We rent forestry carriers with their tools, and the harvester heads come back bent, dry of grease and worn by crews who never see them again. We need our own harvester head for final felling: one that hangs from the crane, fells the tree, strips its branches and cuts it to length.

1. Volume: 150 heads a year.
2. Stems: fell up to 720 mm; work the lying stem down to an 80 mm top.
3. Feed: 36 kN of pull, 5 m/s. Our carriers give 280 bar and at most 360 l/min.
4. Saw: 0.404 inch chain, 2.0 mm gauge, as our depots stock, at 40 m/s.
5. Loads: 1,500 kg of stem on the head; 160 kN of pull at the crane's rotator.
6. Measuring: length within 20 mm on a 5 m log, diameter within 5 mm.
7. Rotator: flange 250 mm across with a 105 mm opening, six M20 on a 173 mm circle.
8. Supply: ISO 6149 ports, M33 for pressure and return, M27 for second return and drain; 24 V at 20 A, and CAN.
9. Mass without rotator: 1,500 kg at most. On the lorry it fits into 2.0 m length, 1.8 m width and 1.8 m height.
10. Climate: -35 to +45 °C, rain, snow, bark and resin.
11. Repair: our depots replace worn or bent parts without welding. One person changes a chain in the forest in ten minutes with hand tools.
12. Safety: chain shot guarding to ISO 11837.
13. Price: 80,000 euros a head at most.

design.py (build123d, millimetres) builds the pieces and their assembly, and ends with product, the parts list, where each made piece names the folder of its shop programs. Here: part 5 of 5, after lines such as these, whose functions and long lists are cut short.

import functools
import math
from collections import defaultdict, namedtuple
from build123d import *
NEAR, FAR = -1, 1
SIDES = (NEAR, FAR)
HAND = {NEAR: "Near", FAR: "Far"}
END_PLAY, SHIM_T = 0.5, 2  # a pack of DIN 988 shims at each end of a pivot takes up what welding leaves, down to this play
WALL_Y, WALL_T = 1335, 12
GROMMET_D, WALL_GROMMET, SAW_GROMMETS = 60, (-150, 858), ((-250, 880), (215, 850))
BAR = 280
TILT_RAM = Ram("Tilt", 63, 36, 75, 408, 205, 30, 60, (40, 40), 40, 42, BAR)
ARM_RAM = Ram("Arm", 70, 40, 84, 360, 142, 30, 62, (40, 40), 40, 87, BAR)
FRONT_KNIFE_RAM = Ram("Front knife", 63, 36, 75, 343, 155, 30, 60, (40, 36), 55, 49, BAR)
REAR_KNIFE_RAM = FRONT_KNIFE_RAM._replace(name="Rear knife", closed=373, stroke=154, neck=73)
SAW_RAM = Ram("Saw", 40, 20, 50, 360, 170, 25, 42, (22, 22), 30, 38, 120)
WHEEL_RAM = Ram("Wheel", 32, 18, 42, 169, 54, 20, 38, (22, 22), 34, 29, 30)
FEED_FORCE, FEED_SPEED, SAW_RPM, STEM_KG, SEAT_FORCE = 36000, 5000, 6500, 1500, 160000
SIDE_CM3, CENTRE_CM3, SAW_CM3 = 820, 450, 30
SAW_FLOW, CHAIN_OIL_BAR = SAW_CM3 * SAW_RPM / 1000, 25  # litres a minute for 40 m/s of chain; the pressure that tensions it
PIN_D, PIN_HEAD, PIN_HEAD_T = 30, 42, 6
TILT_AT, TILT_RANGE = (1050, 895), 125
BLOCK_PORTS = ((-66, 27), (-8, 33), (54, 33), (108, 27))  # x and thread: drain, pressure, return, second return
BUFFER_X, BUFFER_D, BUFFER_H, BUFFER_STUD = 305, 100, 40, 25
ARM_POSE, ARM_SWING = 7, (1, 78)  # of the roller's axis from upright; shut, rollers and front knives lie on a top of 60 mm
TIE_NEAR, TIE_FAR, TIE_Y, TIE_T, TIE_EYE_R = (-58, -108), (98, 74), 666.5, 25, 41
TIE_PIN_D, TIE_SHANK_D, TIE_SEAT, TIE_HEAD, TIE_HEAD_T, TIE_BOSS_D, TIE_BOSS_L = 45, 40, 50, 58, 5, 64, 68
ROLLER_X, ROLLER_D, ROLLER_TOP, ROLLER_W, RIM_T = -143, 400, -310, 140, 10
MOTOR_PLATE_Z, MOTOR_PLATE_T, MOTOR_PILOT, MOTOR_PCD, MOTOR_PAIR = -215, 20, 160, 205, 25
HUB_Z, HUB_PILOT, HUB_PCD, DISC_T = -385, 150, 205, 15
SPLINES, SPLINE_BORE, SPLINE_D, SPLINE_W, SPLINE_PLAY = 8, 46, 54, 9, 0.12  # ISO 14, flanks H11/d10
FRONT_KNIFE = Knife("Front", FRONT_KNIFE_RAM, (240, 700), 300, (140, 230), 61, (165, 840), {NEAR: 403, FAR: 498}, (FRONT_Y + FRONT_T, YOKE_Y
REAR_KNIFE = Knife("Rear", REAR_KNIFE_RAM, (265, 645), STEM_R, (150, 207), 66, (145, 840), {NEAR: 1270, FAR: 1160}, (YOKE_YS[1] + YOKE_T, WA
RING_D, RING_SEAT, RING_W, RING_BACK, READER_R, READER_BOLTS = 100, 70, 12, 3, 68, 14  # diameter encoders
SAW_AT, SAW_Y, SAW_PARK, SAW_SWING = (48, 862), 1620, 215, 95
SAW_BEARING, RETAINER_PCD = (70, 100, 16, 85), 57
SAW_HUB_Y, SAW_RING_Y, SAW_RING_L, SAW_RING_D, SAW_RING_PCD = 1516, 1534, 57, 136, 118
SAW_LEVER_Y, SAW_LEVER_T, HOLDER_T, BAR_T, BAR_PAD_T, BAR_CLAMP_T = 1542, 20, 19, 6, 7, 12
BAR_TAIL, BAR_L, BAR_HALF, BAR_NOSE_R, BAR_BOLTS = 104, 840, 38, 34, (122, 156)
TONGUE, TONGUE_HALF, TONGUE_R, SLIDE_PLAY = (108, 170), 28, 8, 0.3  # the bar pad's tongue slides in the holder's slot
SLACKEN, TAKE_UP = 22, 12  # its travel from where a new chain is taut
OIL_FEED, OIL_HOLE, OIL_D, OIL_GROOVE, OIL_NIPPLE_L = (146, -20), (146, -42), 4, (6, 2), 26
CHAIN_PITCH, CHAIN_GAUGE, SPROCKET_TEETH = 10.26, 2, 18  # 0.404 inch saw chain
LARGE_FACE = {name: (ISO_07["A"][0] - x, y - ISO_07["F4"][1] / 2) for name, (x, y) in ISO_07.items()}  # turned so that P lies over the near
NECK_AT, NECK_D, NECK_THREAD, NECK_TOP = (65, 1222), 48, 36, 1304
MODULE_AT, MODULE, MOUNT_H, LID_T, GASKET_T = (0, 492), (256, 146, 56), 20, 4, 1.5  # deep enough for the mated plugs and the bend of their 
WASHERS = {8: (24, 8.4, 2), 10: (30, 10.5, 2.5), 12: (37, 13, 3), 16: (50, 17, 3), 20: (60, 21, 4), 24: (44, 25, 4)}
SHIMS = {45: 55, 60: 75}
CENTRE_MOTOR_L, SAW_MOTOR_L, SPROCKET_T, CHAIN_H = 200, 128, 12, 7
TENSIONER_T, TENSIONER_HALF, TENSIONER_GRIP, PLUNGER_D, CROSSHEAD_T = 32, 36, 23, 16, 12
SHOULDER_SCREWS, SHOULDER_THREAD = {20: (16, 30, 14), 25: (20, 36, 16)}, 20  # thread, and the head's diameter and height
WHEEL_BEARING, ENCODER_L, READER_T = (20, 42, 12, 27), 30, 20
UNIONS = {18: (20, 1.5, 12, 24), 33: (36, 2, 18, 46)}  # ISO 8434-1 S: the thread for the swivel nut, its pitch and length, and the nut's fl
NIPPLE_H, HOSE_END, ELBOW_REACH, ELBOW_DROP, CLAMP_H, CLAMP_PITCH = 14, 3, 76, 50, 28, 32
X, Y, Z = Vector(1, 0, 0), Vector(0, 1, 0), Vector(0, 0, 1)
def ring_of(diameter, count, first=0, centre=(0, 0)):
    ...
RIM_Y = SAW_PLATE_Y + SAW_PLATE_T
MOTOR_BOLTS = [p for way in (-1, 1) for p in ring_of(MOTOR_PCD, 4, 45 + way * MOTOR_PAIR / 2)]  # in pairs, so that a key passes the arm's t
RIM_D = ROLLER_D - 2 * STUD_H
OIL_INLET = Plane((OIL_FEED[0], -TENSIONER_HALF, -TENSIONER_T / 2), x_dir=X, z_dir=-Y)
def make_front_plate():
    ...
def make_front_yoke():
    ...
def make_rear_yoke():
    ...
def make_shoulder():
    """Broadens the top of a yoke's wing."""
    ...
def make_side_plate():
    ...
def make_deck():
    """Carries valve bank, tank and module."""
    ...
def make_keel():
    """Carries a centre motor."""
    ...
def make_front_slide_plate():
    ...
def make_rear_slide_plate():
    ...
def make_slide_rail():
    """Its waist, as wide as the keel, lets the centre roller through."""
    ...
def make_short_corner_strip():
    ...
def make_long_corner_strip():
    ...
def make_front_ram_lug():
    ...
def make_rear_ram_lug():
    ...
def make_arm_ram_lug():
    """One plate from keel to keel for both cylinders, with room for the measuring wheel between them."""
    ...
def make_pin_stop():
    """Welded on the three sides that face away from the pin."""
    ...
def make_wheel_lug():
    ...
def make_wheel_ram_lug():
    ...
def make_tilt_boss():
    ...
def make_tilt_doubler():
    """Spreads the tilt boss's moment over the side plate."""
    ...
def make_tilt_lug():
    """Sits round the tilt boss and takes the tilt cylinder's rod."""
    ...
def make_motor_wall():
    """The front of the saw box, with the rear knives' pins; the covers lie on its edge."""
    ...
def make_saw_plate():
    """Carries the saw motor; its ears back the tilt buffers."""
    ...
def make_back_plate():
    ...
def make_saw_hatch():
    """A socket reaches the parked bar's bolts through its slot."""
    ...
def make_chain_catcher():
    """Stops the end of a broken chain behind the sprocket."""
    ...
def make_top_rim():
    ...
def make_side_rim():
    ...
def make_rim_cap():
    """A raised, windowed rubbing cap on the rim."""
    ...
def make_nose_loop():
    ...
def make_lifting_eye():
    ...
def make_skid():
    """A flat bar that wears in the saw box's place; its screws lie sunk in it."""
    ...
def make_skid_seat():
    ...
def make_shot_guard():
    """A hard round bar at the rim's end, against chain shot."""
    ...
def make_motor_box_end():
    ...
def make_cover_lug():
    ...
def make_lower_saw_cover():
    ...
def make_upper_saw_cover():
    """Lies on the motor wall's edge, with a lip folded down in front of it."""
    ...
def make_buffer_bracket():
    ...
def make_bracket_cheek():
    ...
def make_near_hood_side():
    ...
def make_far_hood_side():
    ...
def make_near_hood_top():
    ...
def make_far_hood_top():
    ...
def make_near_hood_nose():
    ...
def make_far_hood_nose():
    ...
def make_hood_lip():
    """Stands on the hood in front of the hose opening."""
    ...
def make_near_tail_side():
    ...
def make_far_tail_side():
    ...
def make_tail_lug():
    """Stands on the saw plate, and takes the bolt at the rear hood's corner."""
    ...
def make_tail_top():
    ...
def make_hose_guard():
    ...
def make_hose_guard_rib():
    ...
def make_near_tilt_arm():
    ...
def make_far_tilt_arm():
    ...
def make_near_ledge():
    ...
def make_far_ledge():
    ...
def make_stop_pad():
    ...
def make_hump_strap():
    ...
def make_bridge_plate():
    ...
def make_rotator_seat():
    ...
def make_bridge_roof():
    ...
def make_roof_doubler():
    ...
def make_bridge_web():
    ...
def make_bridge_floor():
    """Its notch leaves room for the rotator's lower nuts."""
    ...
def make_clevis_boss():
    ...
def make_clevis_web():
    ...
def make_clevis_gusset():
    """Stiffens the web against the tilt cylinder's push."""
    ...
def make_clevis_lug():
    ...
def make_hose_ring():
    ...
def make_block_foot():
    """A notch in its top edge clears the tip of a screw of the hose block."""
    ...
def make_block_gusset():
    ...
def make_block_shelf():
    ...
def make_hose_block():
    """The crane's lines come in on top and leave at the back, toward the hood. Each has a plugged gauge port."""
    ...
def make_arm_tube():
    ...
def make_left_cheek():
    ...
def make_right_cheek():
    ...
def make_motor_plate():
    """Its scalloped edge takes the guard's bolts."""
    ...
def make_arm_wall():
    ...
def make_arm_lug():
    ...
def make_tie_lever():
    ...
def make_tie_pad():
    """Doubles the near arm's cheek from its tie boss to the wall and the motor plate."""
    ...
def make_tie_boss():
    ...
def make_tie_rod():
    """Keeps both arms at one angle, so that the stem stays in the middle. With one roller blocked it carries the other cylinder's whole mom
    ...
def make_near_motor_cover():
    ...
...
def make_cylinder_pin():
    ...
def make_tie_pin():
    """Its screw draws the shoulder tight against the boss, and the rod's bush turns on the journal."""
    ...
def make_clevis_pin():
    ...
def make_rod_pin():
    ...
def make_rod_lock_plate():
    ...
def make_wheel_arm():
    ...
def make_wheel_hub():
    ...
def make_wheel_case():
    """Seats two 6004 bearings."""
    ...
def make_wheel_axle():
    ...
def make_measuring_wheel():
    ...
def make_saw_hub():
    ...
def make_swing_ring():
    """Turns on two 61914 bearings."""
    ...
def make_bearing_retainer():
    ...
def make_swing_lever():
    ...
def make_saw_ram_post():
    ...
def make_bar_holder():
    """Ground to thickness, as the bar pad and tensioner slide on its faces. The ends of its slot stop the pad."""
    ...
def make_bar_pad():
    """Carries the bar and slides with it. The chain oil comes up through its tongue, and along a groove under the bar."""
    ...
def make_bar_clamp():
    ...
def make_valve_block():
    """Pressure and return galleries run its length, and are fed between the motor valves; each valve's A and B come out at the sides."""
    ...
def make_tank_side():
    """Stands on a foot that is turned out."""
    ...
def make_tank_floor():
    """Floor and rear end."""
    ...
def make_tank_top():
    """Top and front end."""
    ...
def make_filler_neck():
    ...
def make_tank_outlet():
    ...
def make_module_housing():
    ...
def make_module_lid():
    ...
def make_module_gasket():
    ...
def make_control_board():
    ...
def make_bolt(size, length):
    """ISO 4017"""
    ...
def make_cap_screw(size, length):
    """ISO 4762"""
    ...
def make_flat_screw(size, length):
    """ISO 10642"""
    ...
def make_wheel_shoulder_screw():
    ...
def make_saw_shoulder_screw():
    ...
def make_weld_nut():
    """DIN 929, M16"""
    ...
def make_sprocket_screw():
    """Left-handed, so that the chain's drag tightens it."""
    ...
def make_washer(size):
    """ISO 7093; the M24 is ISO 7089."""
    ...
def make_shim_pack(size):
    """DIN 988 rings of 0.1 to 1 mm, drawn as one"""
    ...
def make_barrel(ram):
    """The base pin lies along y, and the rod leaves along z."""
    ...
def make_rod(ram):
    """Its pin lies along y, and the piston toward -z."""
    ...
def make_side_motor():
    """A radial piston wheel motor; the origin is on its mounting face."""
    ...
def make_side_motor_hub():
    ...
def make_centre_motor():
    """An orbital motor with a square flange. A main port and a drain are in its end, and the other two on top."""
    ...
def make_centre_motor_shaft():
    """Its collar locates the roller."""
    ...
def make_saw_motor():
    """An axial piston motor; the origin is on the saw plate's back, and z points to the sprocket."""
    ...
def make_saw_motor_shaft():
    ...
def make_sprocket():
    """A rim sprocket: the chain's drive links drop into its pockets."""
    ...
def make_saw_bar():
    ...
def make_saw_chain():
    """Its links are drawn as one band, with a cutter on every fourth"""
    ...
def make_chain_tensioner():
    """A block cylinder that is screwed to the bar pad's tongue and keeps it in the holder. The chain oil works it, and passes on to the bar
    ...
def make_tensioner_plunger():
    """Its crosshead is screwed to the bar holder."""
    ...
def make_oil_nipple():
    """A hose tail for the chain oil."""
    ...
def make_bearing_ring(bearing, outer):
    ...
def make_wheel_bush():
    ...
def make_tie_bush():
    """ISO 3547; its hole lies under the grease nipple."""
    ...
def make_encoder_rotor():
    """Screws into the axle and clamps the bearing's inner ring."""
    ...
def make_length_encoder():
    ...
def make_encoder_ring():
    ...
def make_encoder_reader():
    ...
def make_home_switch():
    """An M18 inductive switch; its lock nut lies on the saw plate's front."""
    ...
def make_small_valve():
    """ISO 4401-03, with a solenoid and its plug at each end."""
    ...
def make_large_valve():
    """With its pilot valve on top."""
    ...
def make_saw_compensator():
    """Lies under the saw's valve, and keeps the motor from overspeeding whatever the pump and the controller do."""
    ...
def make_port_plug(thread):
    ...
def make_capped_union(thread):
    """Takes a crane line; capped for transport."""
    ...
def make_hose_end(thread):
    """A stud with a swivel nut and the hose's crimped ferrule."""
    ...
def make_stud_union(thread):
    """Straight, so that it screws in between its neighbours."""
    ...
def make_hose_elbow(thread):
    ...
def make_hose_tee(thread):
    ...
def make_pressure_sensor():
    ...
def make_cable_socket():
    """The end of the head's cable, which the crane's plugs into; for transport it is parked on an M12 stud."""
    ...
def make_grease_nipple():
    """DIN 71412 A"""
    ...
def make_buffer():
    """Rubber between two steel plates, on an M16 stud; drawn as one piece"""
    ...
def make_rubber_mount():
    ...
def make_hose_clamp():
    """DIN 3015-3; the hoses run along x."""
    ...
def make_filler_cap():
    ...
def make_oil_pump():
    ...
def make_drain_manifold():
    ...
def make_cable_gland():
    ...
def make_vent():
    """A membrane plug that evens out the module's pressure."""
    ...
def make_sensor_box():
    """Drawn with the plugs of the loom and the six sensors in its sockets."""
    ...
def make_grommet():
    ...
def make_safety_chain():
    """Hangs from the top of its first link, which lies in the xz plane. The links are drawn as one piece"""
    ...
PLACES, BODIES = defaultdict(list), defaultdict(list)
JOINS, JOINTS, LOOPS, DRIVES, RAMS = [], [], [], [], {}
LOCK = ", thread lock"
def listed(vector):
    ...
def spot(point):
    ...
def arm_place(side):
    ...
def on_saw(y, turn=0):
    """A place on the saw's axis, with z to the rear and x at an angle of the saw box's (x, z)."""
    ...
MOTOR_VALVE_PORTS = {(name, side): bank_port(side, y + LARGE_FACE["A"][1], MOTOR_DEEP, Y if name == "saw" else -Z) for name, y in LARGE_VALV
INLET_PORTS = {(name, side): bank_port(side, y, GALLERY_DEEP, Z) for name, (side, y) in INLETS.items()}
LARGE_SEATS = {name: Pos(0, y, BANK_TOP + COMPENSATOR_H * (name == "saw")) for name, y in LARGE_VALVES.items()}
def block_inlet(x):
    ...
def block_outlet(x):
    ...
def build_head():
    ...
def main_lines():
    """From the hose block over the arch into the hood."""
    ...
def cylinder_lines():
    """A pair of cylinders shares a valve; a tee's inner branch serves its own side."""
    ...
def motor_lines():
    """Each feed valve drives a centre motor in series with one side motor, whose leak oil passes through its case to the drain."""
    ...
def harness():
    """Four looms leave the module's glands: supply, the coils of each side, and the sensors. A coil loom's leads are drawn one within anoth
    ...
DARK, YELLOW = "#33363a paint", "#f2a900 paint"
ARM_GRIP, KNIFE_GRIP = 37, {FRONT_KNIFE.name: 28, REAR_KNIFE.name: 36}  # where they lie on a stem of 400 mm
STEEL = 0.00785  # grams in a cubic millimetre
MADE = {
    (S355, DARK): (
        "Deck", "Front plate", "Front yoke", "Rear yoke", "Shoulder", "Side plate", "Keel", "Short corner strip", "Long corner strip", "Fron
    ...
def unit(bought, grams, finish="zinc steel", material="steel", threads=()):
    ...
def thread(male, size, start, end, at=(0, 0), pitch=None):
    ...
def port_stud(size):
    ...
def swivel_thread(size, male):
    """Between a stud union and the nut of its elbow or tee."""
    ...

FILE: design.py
def bought_pieces():
    side_motor = f"radial piston wheel motor {SIDE_CM3} cm3, 400 bar, with tapered roller bearings"
    centre_motor = f"orbital hydraulic motor {CENTRE_CM3} cm3, 280 bar, with tapered roller bearings, flange ISO 3019-2 125 B4, splined shaft ISO 14 {SPLINES} x {SPLINE_BORE} x {SPLINE_D}"
    saw_motor = f"axial piston saw motor {SAW_CM3} cm3, 420 bar, 7000 rpm"
    tensioner = f"automatic chain tensioner, single-acting cylinder {PLUNGER_D} x {SLACKEN + TAKE_UP} with check and release valves, worked by the chain oil at {CHAIN_OIL_BAR} bar"
    encoder = "magnetic incremental encoder, 1024 pulses, 24 V, IP69K"
    hub = HUB_Z - MOTOR_PLATE_Z
    tip = SAW_Y + SPROCKET_T / 2 - RIM_Y
    pieces = {
        "Side motor": unit(side_motor, 33000, DARK, threads=[thread(False, 16, 0, -30, p) for p in MOTOR_BOLTS]),
        "Side motor hub": unit(side_motor, 11000, DARK, threads=[thread(False, 16, hub, hub + 26, p) for p in ring_of(HUB_PCD, 8)]),
        "Centre motor": unit(centre_motor, 19000, DARK),
        "Centre motor shaft": unit(centre_motor, 2700, "steel"),
        "Saw motor": unit(saw_motor, 11000, DARK),
        "Saw motor shaft": unit(saw_motor, 500, "steel", threads=[thread(False, 10, tip, tip - 24)]),
        "Sprocket": unit(f"rim sprocket, {SPROCKET_TEETH} teeth, for 0.404 inch saw chain", 720, "steel"),
        "Sprocket screw": unit("hexagon screw M10 x 20, 10.9, left-hand thread, with thread lock", 22, threads=[thread(True, 10, 0, -20)]),
        "Saw bar": unit(f"harvester guide bar {BAR_L} mm, 0.404 inch, 2.0 mm gauge", 3280, "steel"),
        "Saw chain": unit("harvester saw chain 0.404 inch, 2.0 mm gauge", 670, "blackened steel"),
        "Chain tensioner": unit(tensioner, 950, threads=[{**thread(False, 8, 0, 0), "from": listed(OIL_INLET.origin), "to": listed(OIL_INLET.origin + Y * 12)}]),
        "Tensioner plunger": unit(tensioner, 210, "chrome"),
        "Oil nipple": unit("hose tail M8 for 8 mm hose", 12, "brass", "brass", [thread(True, 8, 0, -10)]),
        "Wheel bearing outer ring": {"bought": "BEARING 6004"},  # sealed on both sides
        "Wheel bearing inner ring": {"bought": "BEARING 6004"},
        "Swing bearing outer ring": unit("sealed ball bearing 61914-2RS, 70 x 100 x 16", 190, "ground steel", "bearing steel"),
        "Swing bearing inner ring": unit("sealed ball bearing 61914-2RS, 70 x 100 x 16", 150, "ground steel", "bearing steel"),
        "Wheel bush": unit("wrapped composite bush 30 x 34 x 40", 60, "bronze"),
        "Tie bush": unit(f"wrapped bronze bush ISO 3547 {TIE_PIN_D} x {TIE_SEAT} x {TIE_T}, with grease pockets", 80, "bronze", "bronze"),
        "Weld nut": unit("weld nut DIN 929 M16", 28, DARK, threads=[thread(False, 16, 0, 13)]),
        "Length encoder": unit(encoder, 160, "aluminium", "aluminium"),
        "Encoder rotor": unit(encoder, 40, threads=[thread(True, 8, 0, -14)]),
        "Encoder ring": unit(f"absolute magnetic encoder ring {RING_SEAT} x {RING_D}", 330, "steel"),
        "Encoder reader": unit("read head for an absolute magnetic encoder ring, 24 V, analogue output, IP69K, steel sleeves for its screws", 90, "black plastic", "PBT-GF30"),
        "Home switch": unit("inductive proximity switch M18, flush, range 8 mm, 24 V, IP69K", 120, "nickel", threads=[thread(True, 18, 0, -40, pitch=1)]),
        "Pressure sensor": unit("pressure transducer 400 bar, M14 x 1.5", 90, "stainless steel", threads=port_stud(14)),
        "Motor valve": unit("piloted proportional 4/3 valve ISO 4401-07, 350 bar, 200 l/min, internal pilot supply and drain, with shock and anti-cavitation valves, two coils 24 V 0.8 A", 9500, "blackened steel"),
        "Saw compensator": unit(f"pressure compensator in a sandwich plate ISO 4401-07, 350 bar, adjustable, set and sealed on the head at {SAW_RPM} rpm of the sprocket with no stem and cool oil: {SAW_FLOW:g} l/min and what the motor leaks", 5200, "blackened steel"),
        "Drain manifold": unit("manifold with four hose unions, 40 bar", 330, "aluminium", "aluminium"),
        "Cable socket": unit("sealed circular connector, 4 poles, 24 V 20 A and CAN, IP69K", 90, "nickel", "brass", [thread(True, 12, 0, -12)]),
        "Oil pump": unit(f"solenoid metering pump for chain oil, {CHAIN_OIL_BAR} bar, 24 V 0.8 A", 800),
        "Filler cap": unit("vented filler cap M36 x 1.5", 60, "black plastic", "PA6-GF30", [thread(True, NECK_THREAD, 0, -16, pitch=1.5)]),
        "Tilt buffer": unit("rubber buffer 100 x 40, M16 stud", 720, "black rubber", "rubber NR", [thread(True, 16, 0, -BUFFER_STUD)]),
        "Grease nipple": unit("grease nipple DIN 71412 A, M6", 3, threads=[thread(True, 6, 0, -5.5)]),
        "Rubber mount": unit("rubber mount 20 x 20, M6 stud and tapped hole", 18, "black rubber", "rubber NR", [thread(True, 6, 0, -10), thread(False, 6, MOUNT_H, MOUNT_H - 7)]),
        "Safety chain": unit("round steel chain 6 x 32, four links", 80),
        "Hose clamp": unit("twin hose clamp DIN 3015-3, 18 mm", 60, "aluminium", "aluminium"),
        "Vent": unit("membrane vent plug M12 x 1.5, IP69K", 12, "stainless steel", "stainless steel", [thread(True, 12, 0, -LID_T - 2, pitch=1.5)]),
        "Sensor box": unit("sensor junction box with six M12 sockets, zinc case, 24 V, IP69K", 420, "nickel", "zinc"),
        "Grommet": unit(f"rubber grommet for a {GROMMET_D} mm hole in {WALL_T} mm plate", 22, "black rubber", "rubber NBR"),
        "Cable gland": unit("cable gland M20 x 1.5, nickel brass, IP68", 40, "nickel", "brass", [thread(True, 20, 0, -8, pitch=1.5)]),
    }
    for name, bar in (("Cylinder valve", BAR), ("Saw swing valve", SAW_RAM.bar), ("Wheel valve", WHEEL_RAM.bar)):
        pieces[name] = unit(f"proportional 4/3 valve ISO 4401-03, 350 bar, reducing and relieving to {bar} bar at most, two coils 24 V 0.8 A", 2100, "blackened steel")
    pieces["Knife valve"] = unit(f"proportional pressure-reducing and relieving 4/3 valve ISO 4401-03, 350 bar, 20 to {BAR} bar by its coil's current, two coils 24 V 0.8 A", 2100, "blackened steel")
    for size, outside in SHIMS.items():
        pieces[f"Shim pack {size}"] = unit(f"shim rings DIN 988 {size} x {outside}, a pack of {SHIM_T} mm", round(STEEL * make_shim_pack(size).volume), "steel")
    for ram, grams in ((WHEEL_RAM, 160), (SAW_RAM, 260)):
        size = SHOULDER_SCREWS[ram.pin][0]
        screw = f"shoulder screw {ram.pin} x {ram.wide[0] + 2}, M{size} x {SHOULDER_THREAD}, 12.9, with thread lock"
        pieces[f"{ram.name} shoulder screw"] = unit(screw, grams, "blackened steel", threads=[thread(True, size, 0, -SHOULDER_THREAD)])
    for ram in (TILT_RAM, ARM_RAM, FRONT_KNIFE_RAM, REAR_KNIFE_RAM, SAW_RAM, WHEEL_RAM):
        eyes = "hardened bushes and grease nipples" if ram.pin == PIN_D else "composite bushes"
        sensor = ", with position encoder" if ram is SAW_RAM else ""
        name = f"hydraulic cylinder {ram.bore}/{ram.rod} x {ram.stroke}, {ram.closed} mm between {ram.pin} mm pins, eyes with {eyes}, cushioned, {BAR} bar{sensor}"
        pieces[f"{ram.name} cylinder barrel"] = unit(name, round(STEEL * make_barrel(ram).volume), DARK)
        pieces[f"{ram.name} cylinder rod"] = unit(name, round(STEEL * make_rod(ram).volume), "chrome")
    standards = {"Bolt": "ISO4017", "Cap screw": "ISO4762", "Flat screw": "ISO10642"}
    fittings = {"Port plug": 0.005, "Capped union": 0.013, "Hose end": 0.018, "Stud union": 0.007, "Hose elbow": 0.02, "Hose tee": 0.034}  # grams for each cubic millimetre of the thread's size
    for name in PLACES:
        kind, _, size = name.removesuffix(LOCK).rpartition(" M")
        if kind in standards:
            pieces[name] = {"bought": f"{standards[kind]} M{size}"}
        elif kind in ("Hose elbow", "Hose tee"):
            pieces[name] = unit(f"{kind.lower()} with swivel nut ISO 8434-1 M{UNIONS[int(size)][0]}, 400 bar", round(fittings[kind] * int(size) ** 3), threads=swivel_thread(int(size), False))
        elif kind in fittings:
            threads = port_stud(int(size)) + (swivel_thread(int(size), True) if kind == "Stud union" else [])
            pieces[name] = unit(f"{kind.lower()} ISO 6149 M{size} with its O-ring, 400 bar", round(fittings[kind] * int(size) ** 3), threads=threads)
        elif kind == "Washer":
            outside, inside, thickness = WASHERS[int(size)]
            pieces[name] = unit(f"plain washer M{size}, {outside} x {thickness}", round(0.0062 * (outside ** 2 - inside ** 2) * thickness))
    return pieces


def oil_ways():
    """Through the hose block; from the bank's inlet to a feed valve's P; from its A to the elbow; from its T to the return; and the chain oil to the bar."""
    x, size = BLOCK_PORTS[1]
    face = {name: (LARGE_SEATS["near feed"] * Pos(*LARGE_FACE[name], -3)).position for name in "PAT"}
    pressure, back, work = ((place * Pos(ELBOW_DROP - 3, 0, ELBOW_REACH)).position for place in (INLET_PORTS["pressure", NEAR], INLET_PORTS["return", FAR], MOTOR_VALVE_PORTS["near feed", FAR]))
    ways = (((block_inlet(x) * Pos(0, 0, size)).position, (block_outlet(x) * Pos(0, 0, HOSE_END * size - 3)).position), (pressure, face["P"]), (face["A"], work), (face["T"], back))
    holder = on_saw(SAW_RING_Y + SAW_RING_L, SAW_PARK)
    tail, groove = (spot((holder * place).position) for place in (Pos(0, 0, -SLIDE_PLAY) * OIL_INLET.location * Pos(0, 0, OIL_NIPPLE_L - 3), Pos(*OIL_HOLE, HOLDER_T + BAR_PAD_T + 1)))
    return [*({"of": "hydraulic oil", "bar": BAR, "in": spot(a), "out": spot(b), "bore": 16} for a, b in ways), {"of": "chain oil", "bar": 3, "in": tail, "out": groove, "bore": 1.5}]


def knives(angle):
    """The moves that bring all four knives to an angle, which is given for each pair."""
    return {f"{HAND[side].lower()} {knife.name.lower()} knife": angle[knife.name] - knife.poses[side] for knife in (FRONT_KNIFE, REAR_KNIFE) for side in SIDES}


def copies(name, piece):
    return [place * piece for place in PLACES[name]]


if __name__ == "__main__":
    order = build_head()
    assembly = Compound(children=[
        *copies("Deck", make_deck()),  # Deck
        *copies("Front plate", make_front_plate()),  # Front plate
        *copies("Front yoke", make_front_yoke()),  # Front yoke
        *copies("Rear yoke", make_rear_yoke()),  # Rear yoke
        *copies("Motor wall", make_motor_wall()),  # Motor wall
        *copies("Keel", make_keel()),  # Keel
        *copies("Arm ram lug", make_arm_ram_lug()),  # Arm ram lug
        *copies("Pin stop", make_pin_stop()),  # Pin stop
        *copies("Wheel lug", make_wheel_lug()),  # Wheel lug
        *copies("Short corner strip", make_short_corner_strip()),  # Short corner strip
        *copies("Front ram lug", make_front_ram_lug()),  # Front ram lug
        *copies("Long corner strip", make_long_corner_strip()),  # Long corner strip
        *copies("Rear ram lug", make_rear_ram_lug()),  # Rear ram lug
        *copies("Wheel ram lug", make_wheel_ram_lug()),  # Wheel ram lug
        *copies("Front slide plate", make_front_slide_plate()),  # Front slide plate
        *copies("Rear slide plate", make_rear_slide_plate()),  # Rear slide plate
        *copies("Saw plate", make_saw_plate()),  # Saw plate
        *copies("Side plate", make_side_plate()),  # Side plate
        *copies("Shoulder", make_shoulder()),  # Shoulder
        *copies("Tilt boss", make_tilt_boss()),  # Tilt boss
        *copies("Tilt doubler", make_tilt_doubler()),  # Tilt doubler
        *copies("Tilt lug", make_tilt_lug()),  # Tilt lug
        *copies("Tail lug", make_tail_lug()),  # Tail lug
        *copies("Buffer bracket", make_buffer_bracket()),  # Buffer bracket
        *copies("Weld nut", make_weld_nut()),  # Weld nut
        *copies("Bracket cheek", make_bracket_cheek()),  # Bracket cheek
        *copies("Saw ram post", make_saw_ram_post()),  # Saw ram post
        *copies("Top rim", make_top_rim()),  # Top rim
        *copies("Side rim", make_side_rim()),  # Side rim
        *copies("Shot guard", make_shot_guard()),  # Shot guard
        *copies("Back plate", make_back_plate()),  # Back plate
        *copies("Motor box end", make_motor_box_end()),  # Motor box end
        *copies("Nose loop", make_nose_loop()),  # Nose loop
        *copies("Rim cap", make_rim_cap()),  # Rim cap
        *copies("Lifting eye", make_lifting_eye()),  # Lifting eye
        *copies("Skid", make_skid()),  # Skid
        *copies("Skid seat", make_skid_seat()),  # Skid seat
        *copies("Cover lug", make_cover_lug()),  # Cover lug
        *copies("Arm cylinder barrel", make_barrel(ARM_RAM)),  # Arm cylinder barrel
        *copies("Arm cylinder rod", make_rod(ARM_RAM)),  # Arm cylinder rod
        *copies("Cylinder pin", make_cylinder_pin()),  # Cylinder pin
        *copies("Wheel cylinder barrel", make_barrel(WHEEL_RAM)),  # Wheel cylinder barrel
        *copies("Wheel cylinder rod", make_rod(WHEEL_RAM)),  # Wheel cylinder rod
        *copies("Wheel shoulder screw", make_wheel_shoulder_screw()),  # Wheel shoulder screw
        *copies("Fixed knife back", make_fixed_knife_back()),  # Fixed knife back
        *copies("Fixed blade", make_fixed_blade()),  # Fixed blade
        *copies("Rear knife hub", make_rear_knife_hub()),  # Rear knife hub
        *copies("Rear knife rib", make_rear_knife_rib()),  # Rear knife rib
        *copies("Knife lug", make_knife_lug()),  # Knife lug
        *copies("Front knife lug", make_front_knife_lug()),  # Front knife lug
        *copies("Rear blade", make_rear_blade()),  # Rear blade
        *copies("Rear knife web", make_rear_knife_web()),  # Rear knife web
        *copies("Knife bush", make_knife_bush()),  # Knife bush
        *copies("Grease nipple", make_grease_nipple()),  # Grease nipple
        *copies("Rear knife cylinder barrel", make_barrel(REAR_KNIFE_RAM)),  # Rear knife cylinder barrel
        *copies("Rear knife cylinder rod", make_rod(REAR_KNIFE_RAM)),  # Rear knife cylinder rod
        *copies("Rear knife pin", make_rear_knife_pin()),  # Rear knife pin
        *copies("Lock plate", make_lock_plate()),  # Lock plate

        *copies("Front knife hub", make_front_knife_hub()),  # Front knife hub
        *copies("Front knife rib", make_front_knife_rib()),  # Front knife rib
        *copies("Front blade", make_front_blade()),  # Front blade
        *copies("Front knife web", make_front_knife_web()),  # Front knife web
        *copies("Encoder ring", make_encoder_ring()),  # Encoder ring
        *copies("Front knife cylinder barrel", make_barrel(FRONT_KNIFE_RAM)),  # Front knife cylinder barrel
        *copies("Front knife cylinder rod", make_rod(FRONT_KNIFE_RAM)),  # Front knife cylinder rod
        *copies("Front knife pin", make_front_knife_pin()),  # Front knife pin
        *copies("Encoder reader", make_encoder_reader()),  # Encoder reader
        *copies("Centre roller", make_centre_roller()),  # Centre roller
        *copies("Stud", make_stud()),  # Stud
        *copies("Centre motor", make_centre_motor()),  # Centre motor
        *copies("Centre motor shaft", make_centre_motor_shaft()),  # Centre motor shaft
        *copies("Arm tube", make_arm_tube()),  # Arm tube
        *copies("Arm lug", make_arm_lug()),  # Arm lug
        *copies("Left cheek", make_left_cheek()),  # Left cheek
        *copies("Right cheek", make_right_cheek()),  # Right cheek
        *copies("Arm wall", make_arm_wall()),  # Arm wall
        *copies("Motor plate", make_motor_plate()),  # Motor plate
        *copies("Cover post", make_cover_post()),  # Cover post
        *copies("Tie pad", make_tie_pad()),  # Tie pad
        *copies("Tie boss", make_tie_boss()),  # Tie boss
        *copies("Cover rest", make_cover_rest()),  # Cover rest
        *copies("Arm bush", make_arm_bush()),  # Arm bush
        *copies("Side motor", make_side_motor()),  # Side motor
        *copies("Side motor hub", make_side_motor_hub()),  # Side motor hub
        *copies("Guard flange", make_guard_flange()),  # Guard flange
        *copies("Roller guard", make_roller_guard()),  # Roller guard
        *copies("Roller rim", make_roller_rim()),  # Roller rim
        *copies("Roller disc", make_roller_disc()),  # Roller disc
        *copies("Arm pin", make_arm_pin()),  # Arm pin
        *copies("Pin cap", make_pin_cap()),  # Pin cap
        *copies("Tie lever", make_tie_lever()),  # Tie lever
        *copies("Tie rod", make_tie_rod()),  # Tie rod
        *copies("Tie bush", make_tie_bush()),  # Tie bush
        *copies("Tie pin", make_tie_pin()),  # Tie pin
        *copies("Near motor cover", make_near_motor_cover()),  # Near motor cover
        *copies("Hose shield", make_hose_shield()),  # Hose shield
        *copies("Far motor cover", make_far_motor_cover()),  # Far motor cover
        *copies("Wheel arm", make_wheel_arm()),  # Wheel arm
        *copies("Wheel hub", make_wheel_hub()),  # Wheel hub
        *copies("Wheel bush", make_wheel_bush()),  # Wheel bush
        *copies("Wheel case", make_wheel_case()),  # Wheel case
        *copies("Wheel bearing outer ring", make_bearing_ring(WHEEL_BEARING, True)),  # Wheel bearing outer ring
        *copies("Wheel bearing inner ring", make_bearing_ring(WHEEL_BEARING, False)),  # Wheel bearing inner ring
        *copies("Wheel axle", make_wheel_axle()),  # Wheel axle
        *copies("Encoder rotor", make_encoder_rotor()),  # Encoder rotor
        *copies("Length encoder", make_length_encoder()),  # Length encoder
        *copies("Measuring wheel", make_measuring_wheel()),  # Measuring wheel
        *copies("Slide rail", make_slide_rail()),  # Slide rail
        *copies("Grommet", make_grommet()),  # Grommet
        *copies("Home switch", make_home_switch()),  # Home switch
        *copies("Saw motor", make_saw_motor()),  # Saw motor
        *copies("Saw motor shaft", make_saw_motor_shaft()),  # Saw motor shaft
        *copies("Saw hub", make_saw_hub()),  # Saw hub
        *copies("Swing ring", make_swing_ring()),  # Swing ring
        *copies("Swing lever", make_swing_lever()),  # Swing lever
        *copies("Swing bearing outer ring", make_bearing_ring(SAW_BEARING, True)),  # Swing bearing outer ring
        *copies("Swing bearing inner ring", make_bearing_ring(SAW_BEARING, False)),  # Swing bearing inner ring
        *copies("Bearing retainer", make_bearing_retainer()),  # Bearing retainer
        *copies("Saw cylinder barrel", make_barrel(SAW_RAM)),  # Saw cylinder barrel
        *copies("Saw cylinder rod", make_rod(SAW_RAM)),  # Saw cylinder rod
        *copies("Saw shoulder screw", make_saw_shoulder_screw()),  # Saw shoulder screw
        *copies("Bar holder", make_bar_holder()),  # Bar holder
        *copies("Oil nipple", make_oil_nipple()),  # Oil nipple
        *copies("Chain tensioner", make_chain_tensioner()),  # Chain tensioner
        *copies("Tensioner plunger", make_tensioner_plunger()),  # Tensioner plunger
        *copies("Sprocket", make_sprocket()),  # Sprocket
        *copies("Sprocket screw", make_sprocket_screw()),  # Sprocket screw
        *copies("Bar pad", make_bar_pad()),  # Bar pad
        *copies("Saw bar", make_saw_bar()),  # Saw bar
        *copies("Saw chain", make_saw_chain()),  # Saw chain
        *copies("Bar clamp", make_bar_clamp()),  # Bar clamp
        *copies("Saw hatch", make_saw_hatch()),  # Saw hatch
        *copies("Chain catcher", make_chain_catcher()),  # Chain catcher
        *copies("Upper saw cover", make_upper_saw_cover()),  # Upper saw cover
        *copies("Lower saw cover", make_lower_saw_cover()),  # Lower saw cover
        *copies("Drain manifold", make_drain_manifold()),  # Drain manifold
        *copies("Valve block", make_valve_block()),  # Valve block
        *copies("Cylinder valve", make_small_valve()),  # Cylinder valve
        *copies("Wheel valve", make_small_valve()),  # Wheel valve
        *copies("Saw swing valve", make_small_valve()),  # Saw swing valve
        *copies("Knife valve", make_small_valve()),  # Knife valve
        *copies("Saw compensator", make_saw_compensator()),  # Saw compensator
        *copies("Motor valve", make_large_valve()),  # Motor valve
        *copies("Tank floor", make_tank_floor()),  # Tank floor
        *copies("Tank top", make_tank_top()),  # Tank top
        *copies("Tank side", make_tank_side()),  # Tank side
        *copies("Filler neck", make_filler_neck()),  # Filler neck
        *copies("Tank outlet", make_tank_outlet()),  # Tank outlet
        *copies("Oil pump", make_oil_pump()),  # Oil pump
        *copies("Module housing", make_module_housing()),  # Module housing
        *copies("Control board", make_control_board()),  # Control board
        *copies("Module gasket", make_module_gasket()),  # Module gasket
        *copies("Module lid", make_module_lid()),  # Module lid
        *copies("Cable gland", make_cable_gland()),  # Cable gland
        *copies("Vent", make_vent()),  # Vent
        *copies("Rubber mount", make_rubber_mount()),  # Rubber mount
        *copies("Sensor box", make_sensor_box()),  # Sensor box
        *copies("Tail top", make_tail_top()),  # Tail top
        *copies("Near hood top", make_near_hood_top()),  # Near hood top
        *copies("Near hood side", make_near_hood_side()),  # Near hood side
        *copies("Near hood nose", make_near_hood_nose()),  # Near hood nose
        *copies("Near tail side", make_near_tail_side()),  # Near tail side
        *copies("Far hood top", make_far_hood_top()),  # Far hood top
        *copies("Far hood side", make_far_hood_side()),  # Far hood side
        *copies("Far hood nose", make_far_hood_nose()),  # Far hood nose
        *copies("Far tail side", make_far_tail_side()),  # Far tail side
        *copies("Hood lip", make_hood_lip()),  # Hood lip
        *copies("Hose guard", make_hose_guard()),  # Hose guard
        *copies("Hose guard rib", make_hose_guard_rib()),  # Hose guard rib
        *copies("Filler cap", make_filler_cap()),  # Filler cap
        *copies("Tilt buffer", make_buffer()),  # Tilt buffer
        *copies("Bridge plate", make_bridge_plate()),  # Bridge plate
        *copies("Rotator seat", make_rotator_seat()),  # Rotator seat
        *copies("Bridge floor", make_bridge_floor()),  # Bridge floor
        *copies("Bridge web", make_bridge_web()),  # Bridge web
        *copies("Bridge roof", make_bridge_roof()),  # Bridge roof
        *copies("Near tilt arm", make_near_tilt_arm()),  # Near tilt arm
        *copies("Near ledge", make_near_ledge()),  # Near ledge
        *copies("Roof doubler", make_roof_doubler()),  # Roof doubler
        *copies("Stop pad", make_stop_pad()),  # Stop pad
        *copies("Hump strap", make_hump_strap()),  # Hump strap
        *copies("Clevis boss", make_clevis_boss()),  # Clevis boss
        *copies("Clevis web", make_clevis_web()),  # Clevis web
        *copies("Clevis gusset", make_clevis_gusset()),  # Clevis gusset
        *copies("Clevis lug", make_clevis_lug()),  # Clevis lug
        *copies("Tilt bush", make_tilt_bush()),  # Tilt bush
        *copies("Tilt cylinder barrel", make_barrel(TILT_RAM)),  # Tilt cylinder barrel
        *copies("Tilt cylinder rod", make_rod(TILT_RAM)),  # Tilt cylinder rod
        *copies("Clevis pin", make_clevis_pin()),  # Clevis pin
        *copies("Hose ring", make_hose_ring()),  # Hose ring
        *copies("Hose clamp", make_hose_clamp()),  # Hose clamp
        *copies("Far tilt arm", make_far_tilt_arm()),  # Far tilt arm
        *copies("Far ledge", make_far_ledge()),  # Far ledge
        *copies("Block foot", make_block_foot()),  # Block foot
        *copies("Block gusset", make_block_gusset()),  # Block gusset
        *copies("Block shelf", make_block_shelf()),  # Block shelf
        *copies("Hose block", make_hose_block()),  # Hose block
        *copies("Pressure sensor", make_pressure_sensor()),  # Pressure sensor
        *copies("Cable socket", make_cable_socket()),  # Cable socket
        *copies("Safety chain", make_safety_chain()),  # Safety chain
        *copies("Tilt pin", make_tilt_pin()),  # Tilt pin
        *copies("Rod pin", make_rod_pin()),  # Rod pin
        *copies("Rod lock plate", make_rod_lock_plate()),  # Rod lock plate
        *copies("Bolt M8x16, thread lock", make_bolt(8, 16)),  # Bolt M8x16, thread lock
        *copies("Bolt M8x20, thread lock", make_bolt(8, 20)),  # Bolt M8x20, thread lock
        *copies("Bolt M8x45, thread lock", make_bolt(8, 45)),  # Bolt M8x45, thread lock
        *copies("Bolt M10x16, thread lock", make_bolt(10, 16)),  # Bolt M10x16, thread lock
        *copies("Bolt M12x20, thread lock", make_bolt(12, 20)),  # Bolt M12x20, thread lock
        *copies("Bolt M12x25, thread lock", make_bolt(12, 25)),  # Bolt M12x25, thread lock
        *copies("Bolt M12x30, thread lock", make_bolt(12, 30)),  # Bolt M12x30, thread lock
        *copies("Bolt M12x35, thread lock", make_bolt(12, 35)),  # Bolt M12x35, thread lock
        *copies("Bolt M16x25, thread lock", make_bolt(16, 25)),  # Bolt M16x25, thread lock
        *copies("Bolt M16x30, thread lock", make_bolt(16, 30)),  # Bolt M16x30, thread lock
        *copies("Bolt M16x35, thread lock", make_bolt(16, 35)),  # Bolt M16x35, thread lock
        *copies("Bolt M16x40", make_bolt(16, 40)),  # Bolt M16x40
        *copies("Bolt M16x40, thread lock", make_bolt(16, 40)),  # Bolt M16x40, thread lock
        *copies("Bolt M20x45, thread lock", make_bolt(20, 45)),  # Bolt M20x45, thread lock
        *copies("Bolt M24x40, thread lock", make_bolt(24, 40)),  # Bolt M24x40, thread lock
        *copies("Cap screw M3x6, thread lock", make_cap_screw(3, 6)),  # Cap screw M3x6, thread lock
        *copies("Cap screw M4x12, thread lock", make_cap_screw(4, 12)),  # Cap screw M4x12, thread lock
        *copies("Cap screw M5x16, thread lock", make_cap_screw(5, 16)),  # Cap screw M5x16, thread lock
        *copies("Cap screw M5x35, thread lock", make_cap_screw(5, 35)),  # Cap screw M5x35, thread lock
        *copies("Cap screw M5x50", make_cap_screw(5, 50)),  # Cap screw M5x50
        *copies("Cap screw M6x12, thread lock", make_cap_screw(6, 12)),  # Cap screw M6x12, thread lock
        *copies("Cap screw M6x16, thread lock", make_cap_screw(6, 16)),  # Cap screw M6x16, thread lock
        *copies("Cap screw M6x18, thread lock", make_cap_screw(6, 18)),  # Cap screw M6x18, thread lock
        *copies("Cap screw M6x25, thread lock", make_cap_screw(6, 25)),  # Cap screw M6x25, thread lock
        *copies("Cap screw M6x35", make_cap_screw(6, 35)),  # Cap screw M6x35
        *copies("Cap screw M6x60", make_cap_screw(6, 60)),  # Cap screw M6x60
        *copies("Cap screw M6x120", make_cap_screw(6, 120)),  # Cap screw M6x120
        *copies("Cap screw M8x35, thread lock", make_cap_screw(8, 35)),  # Cap screw M8x35, thread lock
        *copies("Cap screw M10x60", make_cap_screw(10, 60)),  # Cap screw M10x60
        *copies("Cap screw M10x80", make_cap_screw(10, 80)),  # Cap screw M10x80
        *copies("Cap screw M10x120", make_cap_screw(10, 120)),  # Cap screw M10x120
        *copies("Cap screw M12x35, thread lock", make_cap_screw(12, 35)),  # Cap screw M12x35, thread lock
        *copies("Cap screw M12x40, thread lock", make_cap_screw(12, 40)),  # Cap screw M12x40, thread lock
        *copies("Cap screw M12x80", make_cap_screw(12, 80)),  # Cap screw M12x80
        *copies("Cap screw M16x45, thread lock", make_cap_screw(16, 45)),  # Cap screw M16x45, thread lock
        *copies("Cap screw M20x120, thread lock", make_cap_screw(20, 120)),  # Cap screw M20x120, thread lock
        *copies("Capped union M27", make_capped_union(27)),  # Capped union M27
        *copies("Capped union M33", make_capped_union(33)),  # Capped union M33
        *copies("Flat screw M8x25, thread lock", make_flat_screw(8, 25)),  # Flat screw M8x25, thread lock
        *copies("Flat screw M8x35, thread lock", make_flat_screw(8, 35)),  # Flat screw M8x35, thread lock
        *copies("Hose elbow M18", make_hose_elbow(18)),  # Hose elbow M18
        *copies("Hose elbow M33", make_hose_elbow(33)),  # Hose elbow M33
        *copies("Hose end M27", make_hose_end(27)),  # Hose end M27
        *copies("Hose end M33", make_hose_end(33)),  # Hose end M33
        *copies("Hose tee M18", make_hose_tee(18)),  # Hose tee M18
        *copies("Port plug M14", make_port_plug(14)),  # Port plug M14
        *copies("Port plug M27", make_port_plug(27)),  # Port plug M27
        *copies("Shim pack 45", make_shim_pack(45)),  # Shim pack 45
        *copies("Shim pack 60", make_shim_pack(60)),  # Shim pack 60
        *copies("Stud union M18", make_stud_union(18)),  # Stud union M18
        *copies("Stud union M33", make_stud_union(33)),  # Stud union M33
        *copies("Washer M8", make_washer(8)),  # Washer M8
        *copies("Washer M10", make_washer(10)),  # Washer M10
        *copies("Washer M12", make_washer(12)),  # Washer M12
        *copies("Washer M16", make_washer(16)),  # Washer M16
        *copies("Washer M20", make_washer(20)),  # Washer M20
        *copies("Washer M24", make_washer(24)),  # Washer M24
    ])

    product = {
        "name": "forestry harvester head",
        "yearly": 150,
        "pieces": {**{name: {"folder": name.lower().replace(" ", "_"), "material": material, "finish": finish} for (material, finish), names in MADE.items() for name in names}, **bought_pieces()},
        "bodies": dict(BODIES),
        "joins": JOINS,
        "joints": JOINTS,
        "loops": LOOPS,
        "drives": DRIVES,
        "stops": [{"joint": "tilt", "at": TILT_RANGE, "between": [f"Stop pad-{k}", f"Tilt buffer-{k}"]} for k in (1, 2)],
        # Supply: 24 V, fused at 20 A, and CAN come from the cab to the socket on the hose block. The cab's stop button cuts the 24 V and the pump; the spools then centre.
        # Rails on the board: 24 V for the sensors; 5 V and 3.3 V for the logic; and, behind a master switch that the controller opens on any fault, 24 V for the coils (0.8 A each, nine at most at once).
        # Outputs: a short-circuit-proof half bridge on the high side of each of the 18 valve coils (near and far coil looms) and one for the oil pump (far loom). Each valve's coils return to ground through a shunt that gives their current.
        # Inputs, by the sensor loom and its junction box: length encoder, two diameter encoders, saw position, saw home, pressure.
        "cables": main_lines() + cylinder_lines() + motor_lines() + harness(),
        "order": order,
        "show": [
            {"move": {"tilt": 90, **knives({knife.name: knife.swing[0] for knife in (FRONT_KNIFE, REAR_KNIFE)})}, "seconds": 1.2},
            {"move": {"near arm": ARM_GRIP - ARM_POSE, **knives(KNIFE_GRIP)}, "seconds": 1},
            {"move": {"saw swing": SAW_SWING, "saw drive": 2160}, "seconds": 1},
            {"move": {"saw swing": 0, "saw drive": 3600, "tilt": 0}, "seconds": 1.2},
            {"move": {"near roller": 720, "far roller": 720, "centre roller": 1300, "measuring wheel": 1920, "wheel arm": 6}, "seconds": 1.6, "steady": True},
        ],
        "stands": False,
        "mounted": ["Deck-1"],
        "part_of": "forest harvester",
        "tools": [{"on": f"Roller rim-{k}", "at": spot((arm_place(side) * Pos(ROLLER_X + RIM_D / 2, 0, ROLLER_TOP - ROLLER_W / 2)).position), "payload_kg": STEM_KG / 2} for k, side in enumerate(SIDES, 1)],
        "spec": {
            "grams": 1250000, "volts": 24, "use": "vehicle, outdoor", "celsius": [-35, 45],
            "flows": oil_ways(),
            "loads": [{"in": "Valve block-1", "bar": BAR}, {"in": "Hose block-1", "bar": BAR},
                      *({"on": blade_copy, "newtons": FEED_FORCE, "way": [0, 1, 0]} for blade_copy in ("Fixed blade-2", "Front blade-1")),
                      {"on": "Rotator seat-1", "newtons": SEAT_FORCE, "way": [0, -1, 0]}],
        },
    }
